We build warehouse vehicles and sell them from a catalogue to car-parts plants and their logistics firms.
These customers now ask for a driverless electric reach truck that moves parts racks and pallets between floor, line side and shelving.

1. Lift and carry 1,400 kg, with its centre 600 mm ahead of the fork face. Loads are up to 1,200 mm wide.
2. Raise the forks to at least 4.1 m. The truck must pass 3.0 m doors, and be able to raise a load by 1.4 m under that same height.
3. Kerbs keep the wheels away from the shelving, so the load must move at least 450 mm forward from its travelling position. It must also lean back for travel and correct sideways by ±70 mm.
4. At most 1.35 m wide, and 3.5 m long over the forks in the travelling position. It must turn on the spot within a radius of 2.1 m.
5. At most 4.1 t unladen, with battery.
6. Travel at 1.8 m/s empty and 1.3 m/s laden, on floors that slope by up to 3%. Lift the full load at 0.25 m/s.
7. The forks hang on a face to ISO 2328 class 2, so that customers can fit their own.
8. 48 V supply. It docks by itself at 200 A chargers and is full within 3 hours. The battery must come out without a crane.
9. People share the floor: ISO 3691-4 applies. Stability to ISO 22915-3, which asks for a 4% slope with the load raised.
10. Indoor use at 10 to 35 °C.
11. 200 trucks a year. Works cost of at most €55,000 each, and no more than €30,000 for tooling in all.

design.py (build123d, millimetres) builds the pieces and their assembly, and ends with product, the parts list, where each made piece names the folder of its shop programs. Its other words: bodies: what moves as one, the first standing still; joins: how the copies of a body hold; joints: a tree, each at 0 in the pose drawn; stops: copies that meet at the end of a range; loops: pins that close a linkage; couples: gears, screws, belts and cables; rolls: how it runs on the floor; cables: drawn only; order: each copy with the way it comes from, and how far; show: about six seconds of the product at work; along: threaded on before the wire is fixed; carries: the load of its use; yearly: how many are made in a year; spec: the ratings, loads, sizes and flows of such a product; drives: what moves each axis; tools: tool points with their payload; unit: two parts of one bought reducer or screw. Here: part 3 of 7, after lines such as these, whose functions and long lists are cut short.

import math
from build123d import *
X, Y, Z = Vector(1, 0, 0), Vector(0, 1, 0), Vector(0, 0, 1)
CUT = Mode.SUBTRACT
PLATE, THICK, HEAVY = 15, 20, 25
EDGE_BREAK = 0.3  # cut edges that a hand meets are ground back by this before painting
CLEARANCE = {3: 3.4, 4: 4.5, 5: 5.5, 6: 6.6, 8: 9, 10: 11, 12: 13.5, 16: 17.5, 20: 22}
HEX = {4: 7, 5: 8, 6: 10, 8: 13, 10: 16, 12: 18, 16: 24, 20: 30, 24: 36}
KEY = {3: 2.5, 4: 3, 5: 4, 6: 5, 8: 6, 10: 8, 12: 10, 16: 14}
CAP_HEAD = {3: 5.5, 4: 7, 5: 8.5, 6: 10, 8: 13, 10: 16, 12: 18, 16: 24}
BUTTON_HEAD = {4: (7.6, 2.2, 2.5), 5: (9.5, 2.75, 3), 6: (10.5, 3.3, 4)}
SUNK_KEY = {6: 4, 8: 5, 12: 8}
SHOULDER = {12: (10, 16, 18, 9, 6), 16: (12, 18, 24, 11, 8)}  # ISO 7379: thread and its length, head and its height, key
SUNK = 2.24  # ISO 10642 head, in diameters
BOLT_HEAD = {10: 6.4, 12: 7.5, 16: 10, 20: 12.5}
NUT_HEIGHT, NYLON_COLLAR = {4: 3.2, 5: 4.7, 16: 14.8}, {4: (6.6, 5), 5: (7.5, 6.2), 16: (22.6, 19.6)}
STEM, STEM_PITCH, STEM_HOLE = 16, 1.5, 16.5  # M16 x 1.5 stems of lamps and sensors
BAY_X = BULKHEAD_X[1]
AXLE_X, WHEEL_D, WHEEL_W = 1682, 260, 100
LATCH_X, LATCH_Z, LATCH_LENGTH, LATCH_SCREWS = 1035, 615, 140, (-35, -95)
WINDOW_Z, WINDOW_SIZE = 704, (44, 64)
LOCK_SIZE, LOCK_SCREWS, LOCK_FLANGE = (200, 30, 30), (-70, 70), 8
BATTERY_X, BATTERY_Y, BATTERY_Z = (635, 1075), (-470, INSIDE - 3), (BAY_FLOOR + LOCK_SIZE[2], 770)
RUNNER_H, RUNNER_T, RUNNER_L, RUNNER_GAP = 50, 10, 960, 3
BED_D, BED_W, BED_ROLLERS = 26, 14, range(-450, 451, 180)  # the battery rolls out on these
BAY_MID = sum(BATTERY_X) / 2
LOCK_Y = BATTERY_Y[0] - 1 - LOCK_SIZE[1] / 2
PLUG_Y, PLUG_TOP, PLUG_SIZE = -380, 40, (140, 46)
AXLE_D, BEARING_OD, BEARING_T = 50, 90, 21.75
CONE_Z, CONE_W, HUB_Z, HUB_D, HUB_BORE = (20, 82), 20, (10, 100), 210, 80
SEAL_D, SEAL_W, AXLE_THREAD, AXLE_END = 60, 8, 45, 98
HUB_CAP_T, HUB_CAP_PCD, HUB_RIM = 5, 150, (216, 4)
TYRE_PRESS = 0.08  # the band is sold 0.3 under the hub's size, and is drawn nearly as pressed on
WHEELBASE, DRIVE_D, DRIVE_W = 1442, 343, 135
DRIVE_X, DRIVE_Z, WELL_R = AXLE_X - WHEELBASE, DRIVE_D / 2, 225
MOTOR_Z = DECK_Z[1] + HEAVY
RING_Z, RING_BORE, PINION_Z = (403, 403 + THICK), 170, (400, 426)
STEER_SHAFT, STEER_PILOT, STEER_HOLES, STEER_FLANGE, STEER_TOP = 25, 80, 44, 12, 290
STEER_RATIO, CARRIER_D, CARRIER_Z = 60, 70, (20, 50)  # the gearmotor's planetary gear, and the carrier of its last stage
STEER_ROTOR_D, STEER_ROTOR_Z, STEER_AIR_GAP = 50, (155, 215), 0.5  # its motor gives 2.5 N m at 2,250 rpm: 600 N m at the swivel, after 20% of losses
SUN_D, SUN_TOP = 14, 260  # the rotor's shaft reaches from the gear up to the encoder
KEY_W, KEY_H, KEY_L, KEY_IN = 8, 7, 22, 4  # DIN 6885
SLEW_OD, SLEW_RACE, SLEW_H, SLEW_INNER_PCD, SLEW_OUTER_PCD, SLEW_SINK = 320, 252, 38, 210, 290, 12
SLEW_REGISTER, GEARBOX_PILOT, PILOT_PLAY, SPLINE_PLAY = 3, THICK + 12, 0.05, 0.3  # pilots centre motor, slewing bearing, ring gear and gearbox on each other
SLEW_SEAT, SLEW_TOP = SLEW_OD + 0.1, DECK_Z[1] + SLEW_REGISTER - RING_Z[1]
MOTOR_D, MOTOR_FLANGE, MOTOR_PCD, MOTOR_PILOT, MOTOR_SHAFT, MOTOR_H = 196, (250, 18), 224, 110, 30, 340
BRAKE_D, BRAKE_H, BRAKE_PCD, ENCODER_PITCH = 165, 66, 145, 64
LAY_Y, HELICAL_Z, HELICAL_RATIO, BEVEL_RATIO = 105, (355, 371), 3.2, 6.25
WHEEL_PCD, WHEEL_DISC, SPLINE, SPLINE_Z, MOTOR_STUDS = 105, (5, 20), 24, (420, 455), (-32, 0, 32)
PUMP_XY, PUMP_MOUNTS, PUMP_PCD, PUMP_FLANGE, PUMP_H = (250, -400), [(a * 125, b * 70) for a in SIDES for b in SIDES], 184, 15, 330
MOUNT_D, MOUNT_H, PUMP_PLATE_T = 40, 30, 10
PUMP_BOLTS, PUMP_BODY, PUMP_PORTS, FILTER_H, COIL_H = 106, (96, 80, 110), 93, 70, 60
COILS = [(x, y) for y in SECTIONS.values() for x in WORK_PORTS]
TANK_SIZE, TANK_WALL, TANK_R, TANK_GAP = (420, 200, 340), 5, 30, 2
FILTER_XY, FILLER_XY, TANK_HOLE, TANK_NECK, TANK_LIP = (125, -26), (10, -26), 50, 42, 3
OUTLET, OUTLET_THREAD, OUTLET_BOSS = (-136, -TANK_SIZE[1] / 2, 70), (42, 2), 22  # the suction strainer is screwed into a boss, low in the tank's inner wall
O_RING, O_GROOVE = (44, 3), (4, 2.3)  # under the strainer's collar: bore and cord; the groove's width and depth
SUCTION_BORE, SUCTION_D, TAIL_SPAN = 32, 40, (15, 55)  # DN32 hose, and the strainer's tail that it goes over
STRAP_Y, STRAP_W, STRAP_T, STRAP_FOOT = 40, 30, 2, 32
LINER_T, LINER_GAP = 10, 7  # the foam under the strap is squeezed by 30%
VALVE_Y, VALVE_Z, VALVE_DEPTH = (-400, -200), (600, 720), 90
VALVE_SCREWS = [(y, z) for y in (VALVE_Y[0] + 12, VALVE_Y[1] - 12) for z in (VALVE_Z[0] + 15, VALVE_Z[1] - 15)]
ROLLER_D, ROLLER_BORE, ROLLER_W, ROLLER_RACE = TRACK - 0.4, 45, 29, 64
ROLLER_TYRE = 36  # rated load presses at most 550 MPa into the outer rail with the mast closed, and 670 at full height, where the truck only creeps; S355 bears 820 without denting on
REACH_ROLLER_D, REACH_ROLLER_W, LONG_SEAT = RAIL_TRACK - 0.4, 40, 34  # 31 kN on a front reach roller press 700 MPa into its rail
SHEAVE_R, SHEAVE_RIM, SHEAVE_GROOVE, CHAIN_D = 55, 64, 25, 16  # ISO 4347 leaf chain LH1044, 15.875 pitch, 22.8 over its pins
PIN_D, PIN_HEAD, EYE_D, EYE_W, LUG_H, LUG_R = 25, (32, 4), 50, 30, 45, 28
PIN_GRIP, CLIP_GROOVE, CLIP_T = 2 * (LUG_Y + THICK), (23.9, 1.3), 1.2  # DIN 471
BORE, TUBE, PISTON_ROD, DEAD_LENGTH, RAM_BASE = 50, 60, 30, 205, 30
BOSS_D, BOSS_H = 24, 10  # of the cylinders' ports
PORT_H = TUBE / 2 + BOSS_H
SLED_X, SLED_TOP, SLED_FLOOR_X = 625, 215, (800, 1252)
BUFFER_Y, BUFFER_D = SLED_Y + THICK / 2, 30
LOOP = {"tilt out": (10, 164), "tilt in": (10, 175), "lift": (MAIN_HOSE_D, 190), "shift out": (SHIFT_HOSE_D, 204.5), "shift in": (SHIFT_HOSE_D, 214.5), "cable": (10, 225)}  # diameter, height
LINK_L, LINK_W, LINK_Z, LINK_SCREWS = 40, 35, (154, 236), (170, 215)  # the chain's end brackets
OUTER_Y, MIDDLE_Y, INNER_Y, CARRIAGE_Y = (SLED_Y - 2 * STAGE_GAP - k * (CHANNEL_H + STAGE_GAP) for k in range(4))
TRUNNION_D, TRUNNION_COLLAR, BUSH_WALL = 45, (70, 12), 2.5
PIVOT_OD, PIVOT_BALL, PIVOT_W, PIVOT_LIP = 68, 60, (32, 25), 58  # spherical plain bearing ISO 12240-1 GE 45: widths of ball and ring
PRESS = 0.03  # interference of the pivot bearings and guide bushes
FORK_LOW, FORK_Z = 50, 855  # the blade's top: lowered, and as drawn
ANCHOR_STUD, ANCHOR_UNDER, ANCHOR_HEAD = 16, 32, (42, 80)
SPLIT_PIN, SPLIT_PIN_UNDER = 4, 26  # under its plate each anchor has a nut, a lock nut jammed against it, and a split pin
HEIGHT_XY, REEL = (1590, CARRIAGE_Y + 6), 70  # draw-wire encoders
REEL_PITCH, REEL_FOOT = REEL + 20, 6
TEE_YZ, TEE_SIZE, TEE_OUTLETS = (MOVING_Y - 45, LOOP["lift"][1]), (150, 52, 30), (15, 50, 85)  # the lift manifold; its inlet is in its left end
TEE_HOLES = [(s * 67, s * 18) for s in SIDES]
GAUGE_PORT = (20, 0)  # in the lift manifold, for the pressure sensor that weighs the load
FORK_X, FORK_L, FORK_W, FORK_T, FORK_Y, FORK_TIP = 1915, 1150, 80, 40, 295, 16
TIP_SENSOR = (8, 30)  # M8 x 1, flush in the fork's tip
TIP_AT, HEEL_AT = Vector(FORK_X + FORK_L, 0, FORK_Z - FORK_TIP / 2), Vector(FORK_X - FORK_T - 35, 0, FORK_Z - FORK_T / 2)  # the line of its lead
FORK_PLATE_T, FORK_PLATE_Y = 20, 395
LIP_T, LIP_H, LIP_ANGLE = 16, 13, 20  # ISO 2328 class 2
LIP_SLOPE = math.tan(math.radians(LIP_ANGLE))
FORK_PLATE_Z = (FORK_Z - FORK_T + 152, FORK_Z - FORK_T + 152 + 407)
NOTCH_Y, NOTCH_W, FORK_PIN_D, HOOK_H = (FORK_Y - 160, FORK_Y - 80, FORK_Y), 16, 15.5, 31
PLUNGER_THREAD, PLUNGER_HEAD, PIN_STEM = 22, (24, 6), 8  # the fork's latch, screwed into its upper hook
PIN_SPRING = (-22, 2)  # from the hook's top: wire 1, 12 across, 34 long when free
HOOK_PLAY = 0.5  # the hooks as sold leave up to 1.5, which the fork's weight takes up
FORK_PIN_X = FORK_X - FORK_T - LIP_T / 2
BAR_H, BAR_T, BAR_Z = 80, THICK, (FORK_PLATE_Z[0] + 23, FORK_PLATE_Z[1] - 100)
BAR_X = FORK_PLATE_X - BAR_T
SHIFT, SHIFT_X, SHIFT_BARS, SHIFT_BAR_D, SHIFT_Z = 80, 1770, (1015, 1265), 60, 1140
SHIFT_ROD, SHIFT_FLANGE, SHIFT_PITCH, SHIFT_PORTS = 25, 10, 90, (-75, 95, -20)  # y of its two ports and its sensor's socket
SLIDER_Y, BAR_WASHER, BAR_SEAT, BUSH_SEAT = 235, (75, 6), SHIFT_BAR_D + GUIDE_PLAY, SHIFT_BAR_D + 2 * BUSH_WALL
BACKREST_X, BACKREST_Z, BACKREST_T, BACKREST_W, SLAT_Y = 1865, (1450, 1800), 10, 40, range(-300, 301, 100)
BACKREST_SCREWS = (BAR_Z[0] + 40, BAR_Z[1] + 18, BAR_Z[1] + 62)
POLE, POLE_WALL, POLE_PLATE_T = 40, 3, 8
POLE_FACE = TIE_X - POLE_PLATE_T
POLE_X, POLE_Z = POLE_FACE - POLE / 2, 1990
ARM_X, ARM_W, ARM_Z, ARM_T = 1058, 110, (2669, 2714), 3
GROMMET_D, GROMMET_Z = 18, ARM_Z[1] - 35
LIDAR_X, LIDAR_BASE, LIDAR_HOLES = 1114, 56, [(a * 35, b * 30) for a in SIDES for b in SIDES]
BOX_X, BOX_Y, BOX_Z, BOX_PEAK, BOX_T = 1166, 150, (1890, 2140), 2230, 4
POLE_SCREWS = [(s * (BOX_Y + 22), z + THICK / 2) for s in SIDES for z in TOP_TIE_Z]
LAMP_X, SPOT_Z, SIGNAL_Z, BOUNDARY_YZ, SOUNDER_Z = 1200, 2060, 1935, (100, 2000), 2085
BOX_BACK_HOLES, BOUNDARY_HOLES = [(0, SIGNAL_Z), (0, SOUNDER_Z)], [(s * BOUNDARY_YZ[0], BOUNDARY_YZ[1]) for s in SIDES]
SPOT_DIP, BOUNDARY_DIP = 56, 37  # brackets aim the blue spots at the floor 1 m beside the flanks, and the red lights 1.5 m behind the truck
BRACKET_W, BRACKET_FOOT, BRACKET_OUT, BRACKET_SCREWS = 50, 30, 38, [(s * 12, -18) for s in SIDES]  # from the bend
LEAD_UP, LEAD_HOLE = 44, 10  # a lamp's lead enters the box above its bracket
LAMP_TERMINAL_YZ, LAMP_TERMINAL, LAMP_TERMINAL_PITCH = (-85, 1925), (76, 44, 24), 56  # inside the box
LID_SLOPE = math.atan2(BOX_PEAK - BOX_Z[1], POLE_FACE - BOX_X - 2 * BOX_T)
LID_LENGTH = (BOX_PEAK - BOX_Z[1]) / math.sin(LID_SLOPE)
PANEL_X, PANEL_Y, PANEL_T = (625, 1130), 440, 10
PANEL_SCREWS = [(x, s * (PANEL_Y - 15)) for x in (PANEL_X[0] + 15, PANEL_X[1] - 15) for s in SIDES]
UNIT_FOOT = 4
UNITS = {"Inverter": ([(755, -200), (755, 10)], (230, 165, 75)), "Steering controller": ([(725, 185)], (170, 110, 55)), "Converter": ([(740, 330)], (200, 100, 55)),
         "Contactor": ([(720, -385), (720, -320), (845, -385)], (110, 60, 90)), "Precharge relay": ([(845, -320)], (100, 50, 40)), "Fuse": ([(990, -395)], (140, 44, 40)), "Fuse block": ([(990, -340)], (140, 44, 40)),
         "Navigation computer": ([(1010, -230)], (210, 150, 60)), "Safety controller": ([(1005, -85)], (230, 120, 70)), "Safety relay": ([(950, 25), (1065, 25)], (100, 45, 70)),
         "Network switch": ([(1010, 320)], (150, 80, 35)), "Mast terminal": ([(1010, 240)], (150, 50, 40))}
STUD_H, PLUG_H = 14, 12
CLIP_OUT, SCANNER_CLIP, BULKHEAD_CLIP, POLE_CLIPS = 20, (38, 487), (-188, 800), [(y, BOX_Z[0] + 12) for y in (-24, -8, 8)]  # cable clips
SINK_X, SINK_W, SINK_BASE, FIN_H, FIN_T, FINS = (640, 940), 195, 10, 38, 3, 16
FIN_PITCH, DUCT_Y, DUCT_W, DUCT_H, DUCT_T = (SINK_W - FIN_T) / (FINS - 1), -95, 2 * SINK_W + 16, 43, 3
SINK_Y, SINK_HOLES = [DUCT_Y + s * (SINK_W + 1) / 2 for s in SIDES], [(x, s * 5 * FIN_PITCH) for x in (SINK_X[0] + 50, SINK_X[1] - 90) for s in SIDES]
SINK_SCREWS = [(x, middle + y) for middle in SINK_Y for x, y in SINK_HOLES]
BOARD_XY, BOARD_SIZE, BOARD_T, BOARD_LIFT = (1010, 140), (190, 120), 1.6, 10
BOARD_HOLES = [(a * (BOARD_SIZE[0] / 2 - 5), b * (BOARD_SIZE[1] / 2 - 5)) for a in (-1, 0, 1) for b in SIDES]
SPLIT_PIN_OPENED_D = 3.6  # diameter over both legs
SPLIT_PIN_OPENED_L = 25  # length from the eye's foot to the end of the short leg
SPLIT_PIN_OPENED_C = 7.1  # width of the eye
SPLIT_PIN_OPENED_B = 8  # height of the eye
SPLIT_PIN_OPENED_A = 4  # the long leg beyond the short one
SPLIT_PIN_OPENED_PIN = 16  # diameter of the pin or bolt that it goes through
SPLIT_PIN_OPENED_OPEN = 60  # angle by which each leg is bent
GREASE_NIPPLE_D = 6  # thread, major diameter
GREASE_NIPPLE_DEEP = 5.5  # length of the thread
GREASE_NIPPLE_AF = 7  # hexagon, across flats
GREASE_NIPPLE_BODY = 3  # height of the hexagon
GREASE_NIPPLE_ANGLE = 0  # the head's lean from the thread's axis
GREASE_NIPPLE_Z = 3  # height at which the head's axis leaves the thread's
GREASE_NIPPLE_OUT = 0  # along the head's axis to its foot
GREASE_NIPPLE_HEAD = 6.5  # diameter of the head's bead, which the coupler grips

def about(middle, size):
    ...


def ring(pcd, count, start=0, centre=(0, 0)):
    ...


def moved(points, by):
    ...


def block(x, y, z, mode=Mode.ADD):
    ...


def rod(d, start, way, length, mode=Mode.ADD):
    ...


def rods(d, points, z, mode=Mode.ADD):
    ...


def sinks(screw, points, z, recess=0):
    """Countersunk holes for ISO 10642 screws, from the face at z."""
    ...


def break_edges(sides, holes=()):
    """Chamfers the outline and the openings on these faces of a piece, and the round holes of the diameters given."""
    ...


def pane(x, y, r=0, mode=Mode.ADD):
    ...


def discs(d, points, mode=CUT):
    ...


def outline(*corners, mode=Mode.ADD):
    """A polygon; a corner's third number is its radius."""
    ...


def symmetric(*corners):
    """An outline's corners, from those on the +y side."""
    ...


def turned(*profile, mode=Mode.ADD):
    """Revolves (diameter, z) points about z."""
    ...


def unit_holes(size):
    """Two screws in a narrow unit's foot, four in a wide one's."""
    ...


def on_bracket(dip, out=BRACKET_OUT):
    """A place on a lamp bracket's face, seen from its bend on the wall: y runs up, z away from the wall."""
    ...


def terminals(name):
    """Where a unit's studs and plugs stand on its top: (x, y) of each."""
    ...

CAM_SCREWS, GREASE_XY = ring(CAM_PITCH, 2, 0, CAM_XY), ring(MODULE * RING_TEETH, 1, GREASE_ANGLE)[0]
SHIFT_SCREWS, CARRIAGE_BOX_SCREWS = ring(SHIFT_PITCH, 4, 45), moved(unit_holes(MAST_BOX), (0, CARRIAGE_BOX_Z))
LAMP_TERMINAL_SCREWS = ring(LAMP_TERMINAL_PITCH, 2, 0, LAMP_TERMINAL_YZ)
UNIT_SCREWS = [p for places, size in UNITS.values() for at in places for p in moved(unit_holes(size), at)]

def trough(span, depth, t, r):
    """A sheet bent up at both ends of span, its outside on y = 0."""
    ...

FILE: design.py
def make_backrest_post():
    low, high, front = BAR_Z[0], BACKREST_Z[1], BACKREST_X + BACKREST_W
    with BuildPart() as post:
        with BuildSketch():
            outline((BAR_X - 5, low, 25), (FORK_X - FORK_T, low, 8), (FORK_X - FORK_T, FORK_PLATE_Z[1], 40), (front, BACKREST_Z[0] - 25, 40), (front, high, 8), (BACKREST_X - 5, high, 8),
                    (BACKREST_X - 5, BACKREST_Z[0] - 10, 40), (BAR_X - 5, FORK_PLATE_Z[1] + 15, 40))
            discs(CLEARANCE[10], [(BAR_X + BAR_T / 2, z) for z in BACKREST_SCREWS])
        extrude(amount=BACKREST_T)
        break_edges(post.faces().filter_by(Plane.XY))
    return post.part


def make_backrest_rail():
    with BuildPart() as bar:
        block((0, BACKREST_W), (-FORK_PLATE_Y, FORK_PLATE_Y), (0, BACKREST_T))
    return bar.part


def make_backrest_slat():
    with BuildPart() as bar:
        block((0, BACKREST_T), about(0, BACKREST_W), (0, BACKREST_Z[1] - BACKREST_Z[0] - 2 * BACKREST_T - 10))
    return bar.part


# ---- Lidar pole
def make_pole_plate():
    with BuildPart() as plate:
        with BuildSketch():
            half = BOX_Y + 40
            outline((-half, BOX_Z[0], 10), (half, BOX_Z[0], 10), (half, BOX_Z[1], 20), (BOX_Y + 8, BOX_PEAK + 15, 10), (-BOX_Y - 8, BOX_PEAK + 15, 10), (-half, BOX_Z[1], 20))
            discs(CLEARANCE[8], POLE_SCREWS)
            discs(6, POLE_CLIPS)
            discs(CLEARANCE[5], LAMP_TERMINAL_SCREWS)
        extrude(amount=POLE_PLATE_T)
        break_edges(plate.faces().filter_by(Plane.XY))
    return plate.part


def make_pole():
    length = ARM_Z[1] - ARM_T - POLE_Z
    with BuildPart() as pole:
        with BuildSketch():
            RectangleRounded(POLE, POLE, 5)
            RectangleRounded(POLE - 2 * POLE_WALL, POLE - 2 * POLE_WALL, 5 - POLE_WALL, mode=CUT)
        extrude(amount=length)
        rod(GROMMET_D, (-POLE / 2, 0, GROMMET_Z - POLE_Z), X, POLE_WALL, CUT)
    return pole.part


def make_lidar_arm():
    """A channel, open downward; its top is z = 0."""
    with BuildPart() as arm:
        with BuildSketch(Plane((POLE_FACE - LIDAR_X, 0, 0), x_dir=Y, z_dir=-X)):
            trough(about(0, ARM_W), ARM_Z[1] - ARM_Z[0], ARM_T, ARM_T)
        extrude(amount=POLE_FACE - ARM_X)
        rods(CLEARANCE[5], LIDAR_HOLES, (-ARM_T, 0), CUT)
        rods(24, [(0, 0)], (-ARM_T, 0), CUT)
    return arm.part


def bracket_holes(at):
    discs(5, moved(BRACKET_SCREWS, at), Mode.ADD)
    discs(LEAD_HOLE, moved([(0, LEAD_UP)], at), Mode.ADD)


def make_lamp_box(square=False):
    """Bent round the pole's foot; its back is x = 0, and its sides rise toward the mast. square: as cut, before its upper and lower edges are broken."""
    depth = POLE_FACE - BOX_X
    with BuildPart() as box:
        with BuildSketch(Plane((0, 0, BOX_Z[0]), x_dir=-Y, z_dir=Z)):
            trough((-BOX_Y, BOX_Y), depth, BOX_T, BOX_T)
        extrude(amount=BOX_PEAK - BOX_Z[0])
        with BuildSketch(Plane.XZ):
            outline((0, BOX_Z[1]), (2 * BOX_T, BOX_Z[1]), (depth, BOX_PEAK), (0, BOX_PEAK))
            discs(STEM_HOLE, [(LAMP_X - BOX_X, SIGNAL_Z)], Mode.ADD)
            bracket_holes((LAMP_X - BOX_X, SPOT_Z))
        extrude(amount=BOX_Y, both=True, mode=CUT)
        with BuildSketch(Plane.YZ):
            discs(STEM_HOLE, BOX_BACK_HOLES, Mode.ADD)
            for at in BOUNDARY_HOLES:
                bracket_holes(at)
        extrude(amount=BOX_T, mode=CUT)
        if not square:
            rims = box.faces().filter_by(lambda face: abs(face.normal_at().Z) > 0.5 and face.geom_type == GeomType.PLANE)
            chamfer([edge for edge in rims.edges() if edge.length > BOX_T + 0.1], EDGE_BREAK)
    return box.part


def lamp_bracket(dip):
    """Its foot lies on the box's wall, and its face leans out so that the lamp looks down by dip."""
    t, tip = BOX_T, on_bracket(dip, BRACKET_OUT + 20)
    back, face = (tuple((tip * Pos(0, 0, z)).position)[1:] for z in (-t, 0))
    with BuildPart() as bracket:
        with BuildSketch(Plane.YZ):
            outline((-BRACKET_FOOT, 0), (t * math.tan(math.radians(dip / 2)), 0, 2 * t), back, face, (0, t, t), (-BRACKET_FOOT, t))
        extrude(amount=BRACKET_W / 2, both=True)
        rods(CLEARANCE[5], BRACKET_SCREWS, (0, t), CUT)
        with Locations(on_bracket(dip)):
            Cylinder(STEM_HOLE / 2, 3 * t, mode=CUT)
    return bracket.part


def make_spot_bracket():
    return lamp_bracket(SPOT_DIP)


def make_boundary_bracket():
    return lamp_bracket(BOUNDARY_DIP)


def make_lamp_box_lid():
    with BuildPart() as lid:
        with BuildSketch():
            pane((0, LID_LENGTH - 1), (-BOX_Y, BOX_Y))
            pane((LID_LENGTH - (POLE + 1.5) / math.cos(LID_SLOPE), LID_LENGTH), about(0, POLE + 2), mode=CUT)
        extrude(amount=ARM_T)
    return lid.part


# ---- Electrics
def make_panel():
    with BuildPart() as panel:
        with BuildSketch():
            pane(PANEL_X, (-PANEL_Y, PANEL_Y), 10)
            discs(CLEARANCE[8], PANEL_SCREWS)
            discs(5, UNIT_SCREWS)
            discs(3, moved(BOARD_HOLES, BOARD_XY))
        extrude(amount=PANEL_T)
        sinks(6, SINK_SCREWS, PANEL_T)
    return panel.part


def sink_section():
    """The heat sink's profile in (y, z), its face on z = 0."""
    fins = [about((k - (FINS - 1) / 2) * FIN_PITCH, FIN_T) for k in range(FINS)]
    comb = [p for a, b in fins for p in ((a, -SINK_BASE), (a, -SINK_BASE - FIN_H), (b, -SINK_BASE - FIN_H), (b, -SINK_BASE))]
    return [(-SINK_W / 2, 0), *comb[1:-1], (SINK_W / 2, 0)]


def make_heat_sink():
    """One lies under each inverter, with heat paste on both sides of the panel: 0.1 K/W at 5 m/s, so 30 K for 300 W."""
    with BuildPart() as sink:
        with BuildSketch(Plane.YZ.offset(SINK_X[0])):
            outline(*sink_section())
        extrude(amount=SINK_X[1] - SINK_X[0])
        rods(6, SINK_HOLES, (-SINK_BASE, 0), CUT)
    return sink.part


def make_valve_board():
    with BuildPart() as board:
        with BuildSketch():
            Rectangle(*BOARD_SIZE)
            discs(3.2, BOARD_HOLES)
        extrude(amount=BOARD_T)
    return board.part


# ---- Standard parts
def hexagon(af, z, mode=Mode.ADD):
    add(Solid.extrude(Face(Wire.make_polygon([(x, y, z[0]) for x, y in ring(af / math.cos(math.pi / 6), 6)])), (0, 0, z[1] - z[0])), mode=mode)


def make_cap_screw(d, length):
    with BuildPart() as screw:
        turned((0, -length), (d, -length), (d, 0), (CAP_HEAD[d], 0), (CAP_HEAD[d], 0.9 * d), (CAP_HEAD[d] - 0.2 * d, d), (0, d))
        hexagon(KEY[d], (0.45 * d, d), CUT)
    return screw.part


def make_button_screw(d, length):
    head, high, key = BUTTON_HEAD[d]
    with BuildPart() as screw:
        turned((0, -length), (d, -length), (d, 0), (head, 0), (head, 0.2 * high), (0.8 * head, 0.7 * high), (0.5 * head, high), (0, high))
        hexagon(key, (0.4 * high, high), CUT)
    return screw.part


def make_sunk_screw(d, length):
    with BuildPart() as screw:
        turned((0, -length), (d, -length), (d, (1 - SUNK) * d / 2), (SUNK * d, 0), (0, 0))
        hexagon(SUNK_KEY[d], (-0.4 * d, 0), CUT)
    return screw.part


def make_bolt(d, length):
    with BuildPart() as bolt:
        rod(d, (0, 0, 0), -Z, length)
        hexagon(HEX[d], (0, BOLT_HEAD[d]))
    return bolt.part


def make_nut(d, af, high):
    with BuildPart() as nut:
        hexagon(af, (0, high))
        rod(d, (0, 0, 0), Z, high, CUT)
    return nut.part


def make_nylon_nut(d):
    collar, high = NYLON_COLLAR[d]
    with BuildPart() as nut:
        hexagon(HEX[d], (0, NUT_HEIGHT[d]))
        rod(collar, (0, 0, 0), Z, high)
        rod(d, (0, 0, 0), Z, high, CUT)
    return nut.part


def sleeve(bore, outside, length):
    with BuildPart() as part:
        turned((bore, 0), (outside, 0), (outside, length), (bore, length))
    return part.part


def solid_of(*profile):
    with BuildPart() as part:
        turned(*profile)
    return part.part


def make_circlip():
    with BuildPart() as clip:
        with BuildSketch():
            discs(30.5, [(0.8, 0)], Mode.ADD)
            pane((-16.4, -10), (-6, 6), 2)
            Circle(CLIP_GROOVE[0] / 2, mode=CUT)
            pane((-20, 0), (-1, 1), mode=CUT)
        extrude(amount=CLIP_T)
    return clip.part


def make_split_pin_opened_pin():
    gap = 0.01 * SPLIT_PIN_OPENED_D  # half the play between the legs
    r = (SPLIT_PIN_OPENED_C - SPLIT_PIN_OPENED_D) / 2 + gap  # inside of the eye
    h = SPLIT_PIN_OPENED_B - SPLIT_PIN_OPENED_C / 2  # its centre
    r_foot = (h * h + gap * gap - r * r) / (2 * (r - gap))
    x, z = (r_foot + gap) * r / (r_foot + r), r_foot * h / (r_foot + r)
    with BuildPart() as pin:
        for side, length in ((1, SPLIT_PIN_OPENED_L + SPLIT_PIN_OPENED_A), (-1, SPLIT_PIN_OPENED_L)):
            with BuildSketch() as section:  # half-round wire, the flat inside
                Circle(SPLIT_PIN_OPENED_D / 2)
                with Locations((side * (gap - SPLIT_PIN_OPENED_D), 0)):
                    Rectangle(2 * SPLIT_PIN_OPENED_D, 2 * SPLIT_PIN_OPENED_D, mode=Mode.SUBTRACT)
            bend, turn = SPLIT_PIN_OPENED_D, math.radians(SPLIT_PIN_OPENED_OPEN)
            x_bent, z_bent = side * (gap + bend - bend * math.cos(turn)), -SPLIT_PIN_OPENED_PIN - bend * math.sin(turn)
            tail = length - SPLIT_PIN_OPENED_PIN - bend * turn
            with BuildLine(Plane.XZ) as leg:
                Line((side * gap, 0), (side * gap, -SPLIT_PIN_OPENED_PIN))
                TangentArc((side * gap, -SPLIT_PIN_OPENED_PIN), (x_bent, z_bent), tangent=(0, -1))
                Line((x_bent, z_bent), (x_bent + side * tail * math.sin(turn), z_bent - tail * math.cos(turn)))
            sweep(section.sketch, path=leg.line)
        with BuildLine(Plane.XZ) as eye_line:
            foot = TangentArc((-gap, 0), (-x, z), tangent=(0, 1))
            eye = TangentArc((-x, z), (x, z), tangent=foot % 1)
            TangentArc((x, z), (gap, 0), tangent=eye % 1)
        sweep(section.sketch, path=eye_line.line)
    return pin.part


def make_grease_nipple_nipple():
    lean = math.radians(GREASE_NIPPLE_ANGLE)
    along = (math.sin(lean), 0, math.cos(lean))
    with BuildPart() as nipple:
        Cylinder(GREASE_NIPPLE_D / 2, GREASE_NIPPLE_DEEP, align=(Align.CENTER, Align.CENTER, Align.MAX))
        chamfer(nipple.edges().group_by(Axis.Z)[0], 0.6)
        with BuildSketch():
            RegularPolygon(GREASE_NIPPLE_AF / 2, 6, major_radius=False, rotation=30)  # a flat faces +x
        extrude(amount=GREASE_NIPPLE_BODY)
        with BuildSketch(Plane(origin=(0, 0, GREASE_NIPPLE_Z), x_dir=(along[2], 0, -along[0]), z_dir=(0, -1, 0))):  # half the head
            f = GREASE_NIPPLE_OUT
            Polygon((0, 0), (3, 0), (3, f), (2.45, f + 1.4), (2.45, f + 2.8), (GREASE_NIPPLE_HEAD / 2, f + 3.8), (GREASE_NIPPLE_HEAD / 2, f + 4.9), (1.6, f + 7.5), (0, f + 7.5), align=None)
        revolve(axis=Axis((0, 0, GREASE_NIPPLE_Z), along))
        with Locations(Plane(origin=(0, 0, GREASE_NIPPLE_Z), x_dir=(along[2], 0, -along[0]), z_dir=along).offset(GREASE_NIPPLE_OUT + 7.5)):
            Cylinder(1, 1, mode=Mode.SUBTRACT)
            with Locations((0, 0, -0.9)):
                Sphere(0.9)  # the ball that closes it
        with Locations((0, 0, -GREASE_NIPPLE_DEEP)):
            Cylinder(1.25, GREASE_NIPPLE_DEEP + GREASE_NIPPLE_Z, align=(Align.CENTER, Align.CENTER, Align.MIN), mode=Mode.SUBTRACT)
    return nipple.part


def make_o_ring():
    with BuildPart() as seal:
        Torus(sum(O_RING) / 2, O_RING[1] / 2)
    return seal.part


def make_hose_clip():
    """Its band is drawn as tightened, 0.3 into the hose."""
    with BuildPart() as clip:
        rods(SUCTION_D + 1, [(0, 0)], about(0, 12))
        block(about(0, 18), (SUCTION_D / 2 - 2, SUCTION_D / 2 + 9), about(0, 12))
        rod(7, (9, SUCTION_D / 2 + 5, 0), X, 8)
        rods(SUCTION_D - 0.6, [(0, 0)], about(0, 12), CUT)
    return clip.part

def make_shaft_key():
    with BuildPart() as key:
        block((STEER_SHAFT / 2 - KEY_IN, STEER_SHAFT / 2 - KEY_IN + KEY_H), about(0, KEY_W), (0, KEY_L))
    return key.part


def race(d, width, play=0.0):
    """The line along which a sealed bearing's two rings part."""
    return [(d + play, 0), (d + play, width / 2 - 4), (d + 8 + play, width / 2), (d + play, width / 2 + 4), (d + play, width)]


def make_inner_ring(width):
    return solid_of((ROLLER_BORE, 1), (ROLLER_BORE + 2, 0), *race(ROLLER_RACE, width), (ROLLER_BORE + 2, width), (ROLLER_BORE, width - 1))


def track_roller(d, seat, wide, edge):
    """Its tyre is wider than its seat, and overhangs the side pad."""
    return solid_of(*race(ROLLER_RACE, seat, 0.1), (d - 30, seat), (d - 30, wide), (d - 2 * edge, wide), (d, wide - edge), (d, edge), (d - 2 * edge, 0))


def make_roller():
    return track_roller(ROLLER_D, ROLLER_W, ROLLER_TYRE, 1.5)


def make_reach_roller():
    return track_roller(REACH_ROLLER_D, LONG_SEAT, REACH_ROLLER_W, 2)


def make_sheave():
    rim, root, (low, high) = 2 * SHEAVE_RIM, 2 * SHEAVE_R - CHAIN_D, about(LONG_SEAT / 2, SHEAVE_GROOVE)
    return solid_of(*race(ROLLER_RACE, LONG_SEAT, 0.1), (rim, LONG_SEAT), (rim, high), (root, high), (root, low), (rim, low), (rim, 0))


def make_pivot_ball():
    with BuildPart() as ball:
        Sphere(PIVOT_BALL / 2 - 0.04)
        Cylinder(PIVOT_OD / 2, PIVOT_W[0], mode=Mode.INTERSECT)
        Cylinder(TRUNNION_D / 2, PIVOT_W[0], mode=CUT)
    return ball.part


def make_pivot_bush():
    with BuildPart() as bush:
        Cylinder((PIVOT_OD + PRESS) / 2, PIVOT_W[1])
        Sphere(PIVOT_BALL / 2, mode=CUT)
    return bush.part


def make_bed_stud():
    with BuildPart() as axle:
        turned((0, -RUNNER_T), (10, -RUNNER_T), (10, 0), (18, 0), (18, 0.9), (14, 0.9), (14, BED_W + 1.1), (18, BED_W + 1.1), (18, BED_W + 2), (0, BED_W + 2))
        hexagon(5, (BED_W - 3, BED_W + 2), CUT)
    return axle.part


def make_chain_end():
    """The energy chain's end bracket grips each line; it is screwed to a plate on its +y side."""
    with BuildPart() as bracket:
        block(about(0, LINK_L), about(0, LINK_W), LINK_Z)
        for d, z in LOOP.values():
            rod(d, (-LINK_L / 2, 0, z), X, LINK_L, CUT)
        for z in LINK_SCREWS:
            rod(5, (0, LINK_W / 2, z), -Y, 10, CUT)
    return bracket.part


def make_follower_stud(follower):  # its collar is 1 mm off centre, and is drawn on it
    _, width, (collar, wide), (d, length), flange = follower
    return solid_of((0, -length), (d, -length), (d, -wide), (collar, -wide), (collar, 0), (flange, 0), (flange, 0.7), (collar, 0.7), (collar, width + 0.9), (flange, width + 0.9), (flange, width + 1.5), (0, width + 1.5))


def make_follower_roller(follower):
    d, width, (collar, _), *_ = follower
    return solid_of((collar + 0.06, 0.8), (d, 0.8), (d, width + 0.8), (collar + 0.06, width + 0.8))


def make_bearing_cup():
    return solid_of((73, 0), (BEARING_OD - 2, 0), (BEARING_OD, 1), (BEARING_OD, 17), (83, 17))


def make_bearing_cone():
    return solid_of((AXLE_D, 1.75), (73.95, 1.75), (82.92, 17), (76, 19), (66, BEARING_T), (AXLE_D + 2, BEARING_T), (AXLE_D, BEARING_T - 1))


def make_axle_nut():
    with BuildPart() as nut:
        turned((AXLE_THREAD, 0), (56, 0), (65, 2), (65, 10), (58, 10), (58, 14), (AXLE_THREAD, 14))
        with PolarLocations(32.5, 4):
            Box(5, 6, 20, mode=CUT)
    return nut.part


def tyre(bore, d, width, edge):
    with BuildPart() as part:
        turned((bore, 0), (d, 0), (d, width), (bore, width))
        fillet(part.edges().filter_by(GeomType.CIRCLE).sort_by(SortBy.RADIUS)[-2:], edge)
    return part.part


def make_load_tyre():
    """Its band sits between the hub's rim and the cap."""
    blank, bore, recess, band = tyre(HUB_RIM[0] + 2, WHEEL_D, WHEEL_W, 8), HUB_D - TYRE_PRESS, HUB_RIM[0] + 2, (HUB_RIM[1], HUB_Z[1] - HUB_Z[0])
    with BuildPart() as part:
        add(blank)
        turned((bore + 2, band[0]), (recess, band[0]), (recess, band[1]), (bore, band[1]), (bore, band[0] + 1))
    return part.part


def flanged_bush(bore, outside, length, flange, thick):
    """Its flange stands on z = 0."""
    return solid_of((bore, -length), (outside, -length), (outside, 0), (flange, 0), (flange, thick), (bore, thick))


def grommet(bore, hole, wall, flange, thick):
    """A rubber bush, a little thicker than the gap that it fills, with a bead behind the wall."""
    inside, outside = bore - 0.6, hole + 0.6
    return solid_of((inside, -wall - 5), (hole - 1, -wall - 5), (hole + 3, -wall - 1), (outside, -wall - 1), (outside, 0), (flange, 0), (flange, thick), (inside, thick))


def make_strap_liner():
    with BuildPart() as liner:
        with BuildSketch(Plane.XZ):
            for out, mode in ((LINER_GAP, Mode.ADD), (LINER_GAP - LINER_T, CUT)):
                pane(about(0, TANK_SIZE[0] + 2 * out), (0, TANK_SIZE[2] + out), TANK_R + out, mode)
            pane(about(0, 2 * TANK_SIZE[0]), (-10, TANK_SIZE[2] - 2 * TANK_R), mode=CUT)
        extrude(amount=STRAP_W / 2, both=True)
    return liner.part


def make_cable_clip(d, out=CLIP_OUT, thread=6, wide=10):
    """Screws in by its own stud, and grips a cable that runs along x."""
    with BuildPart() as clip:
        rod(thread, (0, 0, 0), -Z, thread + 2)
        hexagon(HEX[thread], (0, out - d / 2 - 1))
        rod(d + 8, (-wide / 2, 0, out), X, wide)
        rod(d, (-wide / 2, 0, out), X, wide, CUT)
    return clip.part


def make_rubber_mount():
    return solid_of((0, -18), (8, -18), (8, 0), (MOUNT_D, 0), (MOUNT_D, 3), (MOUNT_D - 6, MOUNT_H / 2), (MOUNT_D, MOUNT_H - 3), (MOUNT_D, MOUNT_H), (8, MOUNT_H), (8, MOUNT_H - 12), (0, MOUNT_H - 12))


def make_buffer():
    high = SLED_X - BAY_X
    return solid_of((0, -10), (8, -10), (8, 0), (BUFFER_D, 0), (BUFFER_D, high - 3), (BUFFER_D - 6, high), (0, high))


def make_shoulder_screw(d, length):
    thread, deep, head, high, key = SHOULDER[d]
    with BuildPart() as screw:
        turned((0, -deep), (thread, -deep), (thread, 0), (d, 0), (d, length), (head, length), (head, length + high), (0, length + high))
        hexagon(key, (length + high - 6, length + high), CUT)
    return screw.part


def make_standoff():
    with BuildPart() as post:
        hexagon(5.5, (0, BOARD_LIFT))
        rod(3, (0, 0, 0), -Z, 6)
        rod(3, (0, 0, BOARD_LIFT), -Z, 7, CUT)
    return post.part


# ---- Bought drive parts, about their own axis
def pilot(bore, z, length):
    """The profile of a spigot with a lead-in, from the face at z."""
    d = bore - PILOT_PLAY
    return [(0, z), (d, z), (d, z + length - math.copysign(1, length)), (d - 2, z + length), (0, z + length)]


def make_gearbox_case():
    lay, top = (0, LAY_Y), RING_Z[0]
    with BuildPart() as case:
        with BuildSketch(Plane.XY.offset(DRIVE_D + 5)):
            Circle(125)
            discs(186, [lay], Mode.ADD)
        extrude(amount=top - DRIVE_D - 5)
        with BuildSketch(Plane.XZ.offset(-78)):
            discs(196, [(0, DRIVE_Z)], Mode.ADD)
            outline((-98, DRIVE_Z), (98, DRIVE_Z), (70, DRIVE_D + 10), (-70, DRIVE_D + 10))
        extrude(amount=-90)
        rod(110, (0, WHEEL_DISC[1] + 22, DRIVE_Z), Y, 40)
        rod(150, (0, 168, DRIVE_Z), Y, 14)
        turned(*pilot(RING_BORE, top, GEARBOX_PILOT))
        rods(50.1, [(0, 0)], (HELICAL_Z[0] - 0.1, top + GEARBOX_PILOT), CUT)
        rods(60, [(0, 0)], (HELICAL_Z[1] + 4.9, HELICAL_Z[1] + 15.1), CUT)
        rods(161, [lay], (HELICAL_Z[0] - 0.1, HELICAL_Z[1] + 0.1), CUT)
        rods(28.1, [lay], (DRIVE_Z + 50, HELICAL_Z[1] + 12), CUT)
        rod(60.1, (0, 0, DRIVE_Z), Y, 165, CUT)
        rod(176, (0, LAY_Y + 14.1, DRIVE_Z), Y, 20.2, CUT)
        rods(10, ring(SLEW_INNER_PCD, 8, 22.5), (top - 20, top), CUT)
        rods(6, CAM_SCREWS, (top - 12, top), CUT)
    return case.part


def make_gearbox_input():
    low, high = HELICAL_Z
    with BuildPart() as shaft:
        turned((0, low), (50, low), (50, high + 5), (59, high + 5), (59, high + 15), (50, high + 15), (50, SPLINE_Z[1]), (0, SPLINE_Z[1]))
        hexagon(SPLINE, SPLINE_Z, CUT)
    return shaft.part


def make_gearbox_layshaft():
    return solid_of((0, DRIVE_Z + 51), (28, DRIVE_Z + 51), (28, HELICAL_Z[0]), (159.6, HELICAL_Z[0]), (159.6, HELICAL_Z[1]), (28, HELICAL_Z[1]), (28, HELICAL_Z[1] + 11), (0, HELICAL_Z[1] + 11))


def make_gearbox_output():
    face, crown = WHEEL_DISC[1], LAY_Y + 14.2
    with BuildPart() as shaft:
        turned((0, face - 12), (60, face - 12), (60, face), (135, face), (135, face + 20), (60, face + 20), (60, crown), (174, crown), (174, crown + 20), (60, crown + 20), (60, 164), (0, 164))
        rods(12, ring(WHEEL_PCD, 5), (face, face + 20), CUT)
    return shaft.part


def make_drive_wheel():
    half, (low, high) = DRIVE_W / 2, WHEEL_DISC
    with BuildPart() as wheel:
        turned((60.1, low), (250, low), (258, -half), (280, -half), (280, half), (258, half), (250, high), (60.1, high))
        rods(CLEARANCE[12], ring(WHEEL_PCD, 5), WHEEL_DISC, CUT)
    return wheel.part


def make_slewing_inner():
    with BuildPart() as inner:
        turned((RING_BORE, 0), *race(SLEW_RACE, SLEW_H), (RING_BORE, SLEW_H))
        rods(CLEARANCE[10], ring(SLEW_INNER_PCD, 8, 22.5), (0, SLEW_H), CUT)
        rods(18, ring(SLEW_INNER_PCD, 8, 22.5), (SLEW_H - SLEW_SINK, SLEW_H), CUT)
    return inner.part


def make_slewing_outer():
    top, d = SLEW_TOP, SLEW_OD - PILOT_PLAY
    with BuildPart() as outer:
        turned((SLEW_RACE + 0.1, 4), *race(SLEW_RACE, SLEW_H, 0.1)[1:4], (SLEW_RACE + 0.1, top), (d - 1, top), (d, top - 0.5), (d, 4))
        rods(10, ring(SLEW_OUTER_PCD, 8, 22.5), (top - 20, top), CUT)
    return outer.part


def motor_case(d, height, flange, stud_way):
    """A flanged AC motor with a ribbed end shield and three studs on a terminal block."""
    turned((0, 0), (flange[0], 0), (flange[0], flange[1]), (d, flange[1]), (d, 50), (d - 8, 52), (d - 8, height - 82), (d, height - 80), (d, height - 6), (d - 12, height), (0, height))
    with Locations((0, 0, height - 45)):
        with PolarLocations(d / 2, 20):
            Box(12, 12, 46, mode=CUT)
    with Locations(Rot(0, 0, stud_way)):
        block((d / 2 - 10, d / 2 + 40), (-50, 50), (height - 130, height - 90))
        rods(14, [(d / 2 + 24, y) for y in MOTOR_STUDS], (height - 90, height - 90 + STUD_H))


def make_traction_stator():
    with BuildPart() as motor:
        motor_case(MOTOR_D, MOTOR_H, MOTOR_FLANGE, 45)
        turned(*pilot(MOTOR_PILOT, 0, -6))
        rods(MOTOR_SHAFT + 0.05, [(0, 0)], (-6, MOTOR_H), CUT)
        rods(111, [(0, 0)], (59.9, MOTOR_H - 59.9), CUT)
        rods(CLEARANCE[12], ring(MOTOR_PCD, 4), (0, MOTOR_FLANGE[1]), CUT)
        rods(8, ring(BRAKE_PCD, 3, 90), (MOTOR_H - 18, MOTOR_H), CUT)
    return motor.part


def make_traction_rotor():
    low, top = SPLINE_Z[1] - MOTOR_Z, MOTOR_H + 2
    with BuildPart() as rotor:
        turned((0, low), (MOTOR_SHAFT, low), (MOTOR_SHAFT, 60), (110, 60), (110, MOTOR_H - 60), (MOTOR_SHAFT, MOTOR_H - 60), (MOTOR_SHAFT, top), (0, top))
        hexagon(SPLINE - SPLINE_PLAY, (SPLINE_Z[0] - MOTOR_Z, low))  # DIN 5480 spline
        hexagon(SPLINE - SPLINE_PLAY, (top, MOTOR_H + BRAKE_H - 2))
    return rotor.part


def make_brake_body():
    with BuildPart() as brake:
        turned((126, 0), (BRAKE_D, 0), (BRAKE_D, 20), (BRAKE_D - 6, 20), (BRAKE_D - 6, 22), (BRAKE_D, 22), (BRAKE_D, BRAKE_H - 2), (BRAKE_D - 4, BRAKE_H), (34, BRAKE_H), (34, 31), (50, 31), (50, 11.2), (126, 11.2))
        rods(CLEARANCE[8], ring(BRAKE_PCD, 3, 90), (0, BRAKE_H), CUT)
        rods(4, ring(ENCODER_PITCH, 2), (BRAKE_H - 10, BRAKE_H), CUT)
    return brake.part


def make_brake_disc():
    with BuildPart() as disc:
        turned((40, 0.1), (124, 0.1), (124, 11.1), (48, 11.1), (48, 30), (0, 30), (0, 2), (40, 2))
        hexagon(SPLINE, (2, 30), CUT)
    return disc.part


def make_motor_encoder():
    with BuildPart() as encoder:
        with BuildSketch():
            SlotOverall(ENCODER_PITCH + 14, 20)
            discs(CLEARANCE[4], ring(ENCODER_PITCH, 2))
        extrude(amount=UNIT_FOOT)
        rod(48, (0, 0, 0), Z, 24)
    return encoder.part


def make_steering_motor():
    with BuildPart() as motor:
        with BuildSketch():
            RectangleRounded(110, 110, 10)
            discs(CLEARANCE[8], ring(2 * math.sqrt(2) * STEER_HOLES, 4, 45))
        extrude(amount=STEER_FLANGE)
        turned((0, -6), (STEER_PILOT, -6), (STEER_PILOT, 0), (96, 0), (96, 110), (104, 112), (104, 140), (98, 142), (98, 230), (104, 232), (104, 264), (70, 268), (70, STEER_TOP), (0, STEER_TOP))
        rods(32.05, [(0, 0)], (-6, CARRIER_Z[0]), CUT)
        rods(CARRIER_D + 0.2, [(0, 0)], (CARRIER_Z[0], CARRIER_Z[1] + 0.2), CUT)
        rods(SUN_D + 0.05, [(0, 0)], (CARRIER_Z[1], SUN_TOP + 0.1), CUT)
        rods(STEER_ROTOR_D + 2 * STEER_AIR_GAP, [(0, 0)], (STEER_ROTOR_Z[0] - 0.1, STEER_ROTOR_Z[1] + 0.1), CUT)
    return motor.part


def make_steering_rotor():
    with BuildPart() as rotor:
        rods(SUN_D, [(0, 0)], (CARRIER_Z[1] + 0.5, SUN_TOP))
        rods(STEER_ROTOR_D, [(0, 0)], STEER_ROTOR_Z)
    return rotor.part


def make_steering_shaft():
    low, high = (z - MOTOR_Z for z in PINION_Z)
    groove, (under, over) = low - CLIP_GROOVE[1], (z + 0.1 for z in CARRIER_Z)
    with BuildPart() as shaft:
        turned((0, low - 6), (STEER_SHAFT, low - 6), (STEER_SHAFT, groove), (CLIP_GROOVE[0], groove), (CLIP_GROOVE[0], low), (STEER_SHAFT, low), (STEER_SHAFT, high), (32, high), (32, under), (CARRIER_D, under), (CARRIER_D, over), (0, over))
        block((STEER_SHAFT / 2 - KEY_IN, STEER_SHAFT), about(0, KEY_W), (low + 2, low + 2 + KEY_L), CUT)
    return shaft.part


# ---- Bought hydraulics: all but the rams
def make_pump_motor():
    with BuildPart() as motor:
        motor_case(166, PUMP_H, (200, PUMP_FLANGE), 0)
        rods(CLEARANCE[8], ring(PUMP_PCD, 4, 45), (0, PUMP_FLANGE), CUT)
        rods(10, ring(PUMP_BOLTS, 2, 90), (0, 20), CUT)
        rods(82.6, [(0, 0)], (0, 8), CUT)
    return motor.part


def make_gear_pump():
    with BuildPart() as pump:
        with BuildSketch():
            SlotOverall(PUMP_BOLTS + 26, 60, rotation=90)
            discs(CLEARANCE[10], ring(PUMP_BOLTS, 2, 90))
        extrude(amount=-14)
        with BuildSketch():
            RectangleRounded(PUMP_BODY[0], PUMP_BODY[1], 14)
        extrude(amount=-PUMP_BODY[2])
        rod(82.55, (0, 0, 0), Z, 6)  # SAE A pilot
    return pump.part


def make_return_filter():
    return solid_of((0, -260), (TANK_NECK - 4, -260), (TANK_NECK - 4, -22), (TANK_NECK + 1, -15), (TANK_NECK, -14), (TANK_NECK, 0), (90, 0), (90, 8), (76, 10), (76, 52), (84, 52), (84, 62), (60, FILTER_H), (0, FILTER_H))


def make_filler_cap():
    return solid_of((0, -22), (TANK_NECK - 4, -22), (TANK_NECK + 1, -15), (TANK_NECK, -14), (TANK_NECK, 0), (70, 0), (70, 28), (60, 36), (0, 36))


def make_tank_boss():
    """Its flange is spin-welded to the tank's wall, which is z = 0."""
    thread, pilot_d = OUTLET_THREAD[0], TANK_HOLE - 0.2
    return solid_of((thread, -TANK_WALL), (pilot_d, -TANK_WALL), (pilot_d, 0), (76, 0), (76, 5), (62, 7), (62, OUTLET_BOSS), (thread, OUTLET_BOSS))


def make_suction_strainer():
    """Its collar seats on the boss, which is z = 0; the hose goes over its beaded tail."""
    thread, tail, end, (inner, outer, deep) = OUTLET_THREAD[0], SUCTION_BORE, TAIL_SPAN[1], (O_RING[0], O_RING[0] + 2 * O_GROOVE[0], O_GROOVE[1])
    with BuildPart() as strainer:
        turned((0, -165), (thread - 4, -165), (thread - 4, -20), (thread, -20), (thread, 0), (inner, 0), (inner, deep), (outer, deep), (outer, 0), (60, 0), (60, 5),
               (tail, 5), (tail, end - 8), (tail + 1, end - 7), (tail - 1, end), (0, end))
        hexagon(46, (5, TAIL_SPAN[0]))
        rods(tail - 6, [(0, 0)], (-161, end), CUT)
    return strainer.part


def make_pressure_sensor():
    with BuildPart() as sensor:
        rod(STEM, (0, 0, 0), -Z, 12)
        hexagon(24, (0, 10))
        rod(22, (0, 0, 0), Z, 60)
    return sensor.part


def make_valve_block():
    with BuildPart() as valves:
        block((-VALVE_DEPTH, 0), VALVE_Y, VALVE_Z)
        rods(34, COILS, (VALVE_Z[1], VALVE_Z[1] + COIL_H))
        for y, z in VALVE_SCREWS:
            rod(CLEARANCE[8], (0, y, z), -X, VALVE_DEPTH, CUT)
    return valves.part


def make_lift_tee():
    with BuildPart() as tee:
        block(about(0, TEE_SIZE[0]), about(0, TEE_SIZE[1]), (0, TEE_SIZE[2]))
        rods(CLEARANCE[6], TEE_HOLES, (0, TEE_SIZE[2]), CUT)
        rods(STEM, [GAUGE_PORT], (TEE_SIZE[2] - 14, TEE_SIZE[2]), CUT)
    return tee.part


def eye(x, way):
    rod(EYE_D, (x, -EYE_W / 2, 0), Y, EYE_W)
    block((x, x + way * 30), about(0, EYE_W), about(0, 0.8 * EYE_D))
    rod(PIN_D, (x, -EYE_W / 2, 0), Y, EYE_W, CUT)


def port_places(closed):
    return 55, closed - 114


def make_barrel(closed, sides, spacer=0):
    """A double-acting cylinder along x, its rear pin at the origin, with ports on these sides. A spacer behind the piston shortens its stroke."""
    with BuildPart() as barrel:
        rod(TUBE, (29, 0, 0), X, closed - 70)
        for x in port_places(closed):
            for s in sides:
                rod(BOSS_D, (x, 0, 0), s * Y, PORT_H)
        rod(BORE, (51 + spacer, 0, 0), X, closed - 165 - spacer, CUT)
        rod(PISTON_ROD + 0.1, (51 + spacer, 0, 0), X, closed, CUT)
        eye(0, 1)
    return barrel.part


def make_piston_rod(closed):
    with BuildPart() as piston:
        rod(BORE - 0.1, (51, 0, 0), X, 40)
        rod(PISTON_ROD, (51, 0, 0), X, closed - 78)
        eye(closed, -1)
    return piston.part


def make_ram_barrel(d, plunger, length, stroke, port):
    """Its port, with the hose-burst valve inside, points along x."""
    stop = RAM_BASE + 20 + stroke
    with BuildPart() as barrel:
        turned((0, 0), (d, 0), (d, length - 2), (d - 4, length), (0, length))
        rod(BOSS_D, (0, 0, port), X, d / 2 + BOSS_H)
        turned((0, RAM_BASE), (plunger + 6, RAM_BASE), (plunger + 6, stop), (plunger + 0.1, stop), (plunger + 0.1, length), (0, length), mode=CUT)
        rod(12, (0, 0, 0), Z, 24, CUT)
    return barrel.part


def make_plunger(d, length):
    return solid_of((0, RAM_BASE), (d + 5.9, RAM_BASE), (d + 5.9, RAM_BASE + 20), (d, RAM_BASE + 20), (d, length), (12, length), (12, length - 24), (0, length - 24))


def make_shift_barrel():
    with BuildPart() as barrel:
        with BuildSketch():
            RectangleRounded(TUBE + 26, TUBE + 26, 10)
            discs(CLEARANCE[8], SHIFT_SCREWS)
        extrude(amount=SHIFT_FLANGE)
        rod(TUBE, (0, 0, 0), Z, SHIFT_FLANGE + 2 * CARRIAGE_Y)
        for y in SHIFT_PORTS:
            rod(BOSS_D, (0, 0, SHIFT_FLANGE + CARRIAGE_Y - y), Y, PORT_H)
        rod(BORE, (0, 0, 40), Z, 2 * SHIFT + 30, CUT)
        rod(SHIFT_ROD + 0.1, (0, 0, 40), Z, 2 * CARRIAGE_Y, CUT)
    return barrel.part


def make_shift_rod():
    low, shoulder = 40 + SHIFT, SHIFT_FLANGE + CARRIAGE_Y + SLIDER_Y
    return solid_of((0, low), (BORE - 0.1, low), (BORE - 0.1, low + 30), (SHIFT_ROD, low + 30), (SHIFT_ROD, shoulder), (16, shoulder), (16, shoulder + HEAVY + 23), (0, shoulder + HEAVY + 23))


def make_chain_anchor():
    with BuildPart() as anchor:
        rods(ANCHOR_STUD, [(0, 0)], (-THICK - ANCHOR_UNDER, ANCHOR_HEAD[0]))
        block(about(0, SHEAVE_GROOVE), about(0, SHEAVE_GROOVE), ANCHOR_HEAD)
        rod(SPLIT_PIN, (-ANCHOR_STUD, 0, -THICK - SPLIT_PIN_UNDER), X, 2 * ANCHOR_STUD, CUT)
    return anchor.part


def make_fork():
    """Its blade is gun-drilled for the lead of the sensor in its tip."""
    back, under, (low, high) = FORK_X - FORK_T, FORK_Z - FORK_T, FORK_PLATE_Z
    tip, lip, top, hook = FORK_X + FORK_L, back - LIP_T - HOOK_PLAY, high + HOOK_H, low - HOOK_PLAY
    mouth = lip - LIP_H * LIP_SLOPE
    with BuildPart() as fork:
        with BuildSketch(Plane.XZ):
            outline((back, under, 55), (tip - 550, under), (tip, FORK_Z - FORK_TIP), (tip, FORK_Z), (FORK_X, FORK_Z, 18), (FORK_X, top - 20), (FORK_X - 20, top), (back, top))
        extrude(amount=FORK_W / 2, both=True)
        with BuildSketch(Plane.XY.offset(under)):
            outline(*symmetric((back, FORK_W / 2), (tip - 120, FORK_W / 2), (tip, 24, 18)))
        extrude(amount=top - under, mode=Mode.INTERSECT)
        with BuildSketch(Plane.XZ):
            outline((back, high), (back, top), (lip - 22, top, 12), (lip - 22, high - LIP_H), (mouth, high - LIP_H), (lip, high))
            outline((back, hook), (lip, hook), (mouth, hook + LIP_H), (lip - 18, hook + LIP_H), (lip - 18, low - 27, 12), (back, low - 27))
        extrude(amount=FORK_W / 2, both=True)
        rods(PLUNGER_THREAD, [(FORK_PIN_X, 0)], (high, top), CUT)
        rod(TIP_SENSOR[0], TIP_AT, -X, TIP_SENSOR[1], CUT)
        rod(6, TIP_AT, HEEL_AT - TIP_AT, (HEEL_AT - TIP_AT).length, CUT)
    return fork.part


def make_fork_latch():
    with BuildPart() as body:
        rods(PLUNGER_THREAD, [(0, 0)], (2 - HOOK_H, 0))
        hexagon(PLUNGER_HEAD[0], (0, PLUNGER_HEAD[1]))
        rods(FORK_PIN_D + 0.1, [(0, 0)], (-HOOK_H, PIN_SPRING[1]), CUT)
        rods(PIN_STEM + 0.1, [(0, 0)], (0, PLUNGER_HEAD[1]), CUT)
    return body.part


def make_fork_pin():
    low, knob = 1 - HOOK_H - LIP_H, moved([(PIN_STEM, 0), (22, 0), (22, 3), (14, 6), (24, 12), (22, 16), (0, 16)], (0, PLUNGER_HEAD[1]))
    return solid_of((0, low), (FORK_PIN_D - 3, low), (FORK_PIN_D, low + 1.5), (FORK_PIN_D, PIN_SPRING[0]), (PIN_STEM, PIN_SPRING[0]), *knob)


def make_tip_sensor():
    with BuildPart() as sensor:
        rod(TIP_SENSOR[0], (0, 0, 0), Z, TIP_SENSOR[1] - 2)
        hexagon(5, (0, 2), CUT)
    return sensor.part


# ---- Bought electrics and fittings
def unit_case(size):
    with Locations((0, 0, size[2] / 2)):
        Box(size[0] - 32, size[1], size[2])
    block(about(0, size[0]), about(0, size[1]), (0, UNIT_FOOT))
    rods(CLEARANCE[5], unit_holes(size), (0, UNIT_FOOT), CUT)


def make_unit(name):
    size, (studs, plugs) = UNITS[name][1], terminals(name)
    with BuildPart() as unit:
        unit_case(size)
        chamfer(unit.edges().group_by(Axis.Z)[-1], 3)
        if studs:
            rods(16, studs, (size[2], size[2] + STUD_H))
        for x, y in plugs:
            block(about(x, 12), about(y, 18), (size[2], size[2] + PLUG_H))
    return unit.part


def make_small_unit(size):
    with BuildPart() as unit:
        unit_case(size)
    return unit.part


def make_lamp_terminal():
    with BuildPart() as box:
        block(about(0, LAMP_TERMINAL[0]), about(0, LAMP_TERMINAL[1]), (0, LAMP_TERMINAL[2]))
        rods(5, ring(LAMP_TERMINAL_PITCH, 2), (0, 10), CUT)
    return box.part


def make_reel():
    with BuildPart() as reel:
        block(about(0, REEL_PITCH + 16), about(0, REEL), (0, REEL_FOOT))
        block(about(0, REEL), about(0, REEL), (0, REEL))
        rod(14, (0, 0, REEL), Z, 8)
        rods(CLEARANCE[5], ring(REEL_PITCH, 2), (0, REEL_FOOT), CUT)
    return reel.part


def make_wire_eye():
    with BuildPart() as stud:
        rod(6, (0, 0, 0), -Z, 8)
        hexagon(10, (0, 12))
    return stud.part


def make_battery():
    top = BATTERY_Z[1]
    with BuildPart() as battery:
        block(BATTERY_X, BATTERY_Y, BATTERY_Z)
        fillet(battery.edges().filter_by(Axis.Z), 12)
        block((BATTERY_X[0] + 20, BATTERY_X[1] - 20), (PLUG_Y + 80, BATTERY_Y[1] - 20), (top, top + 8))
        block(about(BAY_MID, PLUG_SIZE[0]), about(PLUG_Y, PLUG_SIZE[1]), (top - 25, top), CUT)
        with BuildSketch(Plane.XY.offset(BATTERY_Z[0])):  # the flange that the lock screws hold down
            pane(about(BAY_MID, LOCK_SIZE[0]), (LOCK_Y - LOCK_SIZE[1] / 2, BATTERY_Y[0]))
            discs(CLEARANCE[10], [(BAY_MID + x, LOCK_Y) for x in LOCK_SCREWS])
        extrude(amount=LOCK_FLANGE)
        with BuildSketch(Plane.XY.offset(BATTERY_Z[0] + 150)):  # the handle, for a hand or a puller's hook
            pane(about(BAY_MID, 116), about(BATTERY_Y[0], 90), 16)
            pane(about(BAY_MID, 96), about(BATTERY_Y[0], 70), 8, CUT)
        extrude(amount=16)
        block(about(LATCH_X, 36), (BATTERY_Y[0] - 4, BATTERY_Y[0]), about(WINDOW_Z, 56))
    return battery.part
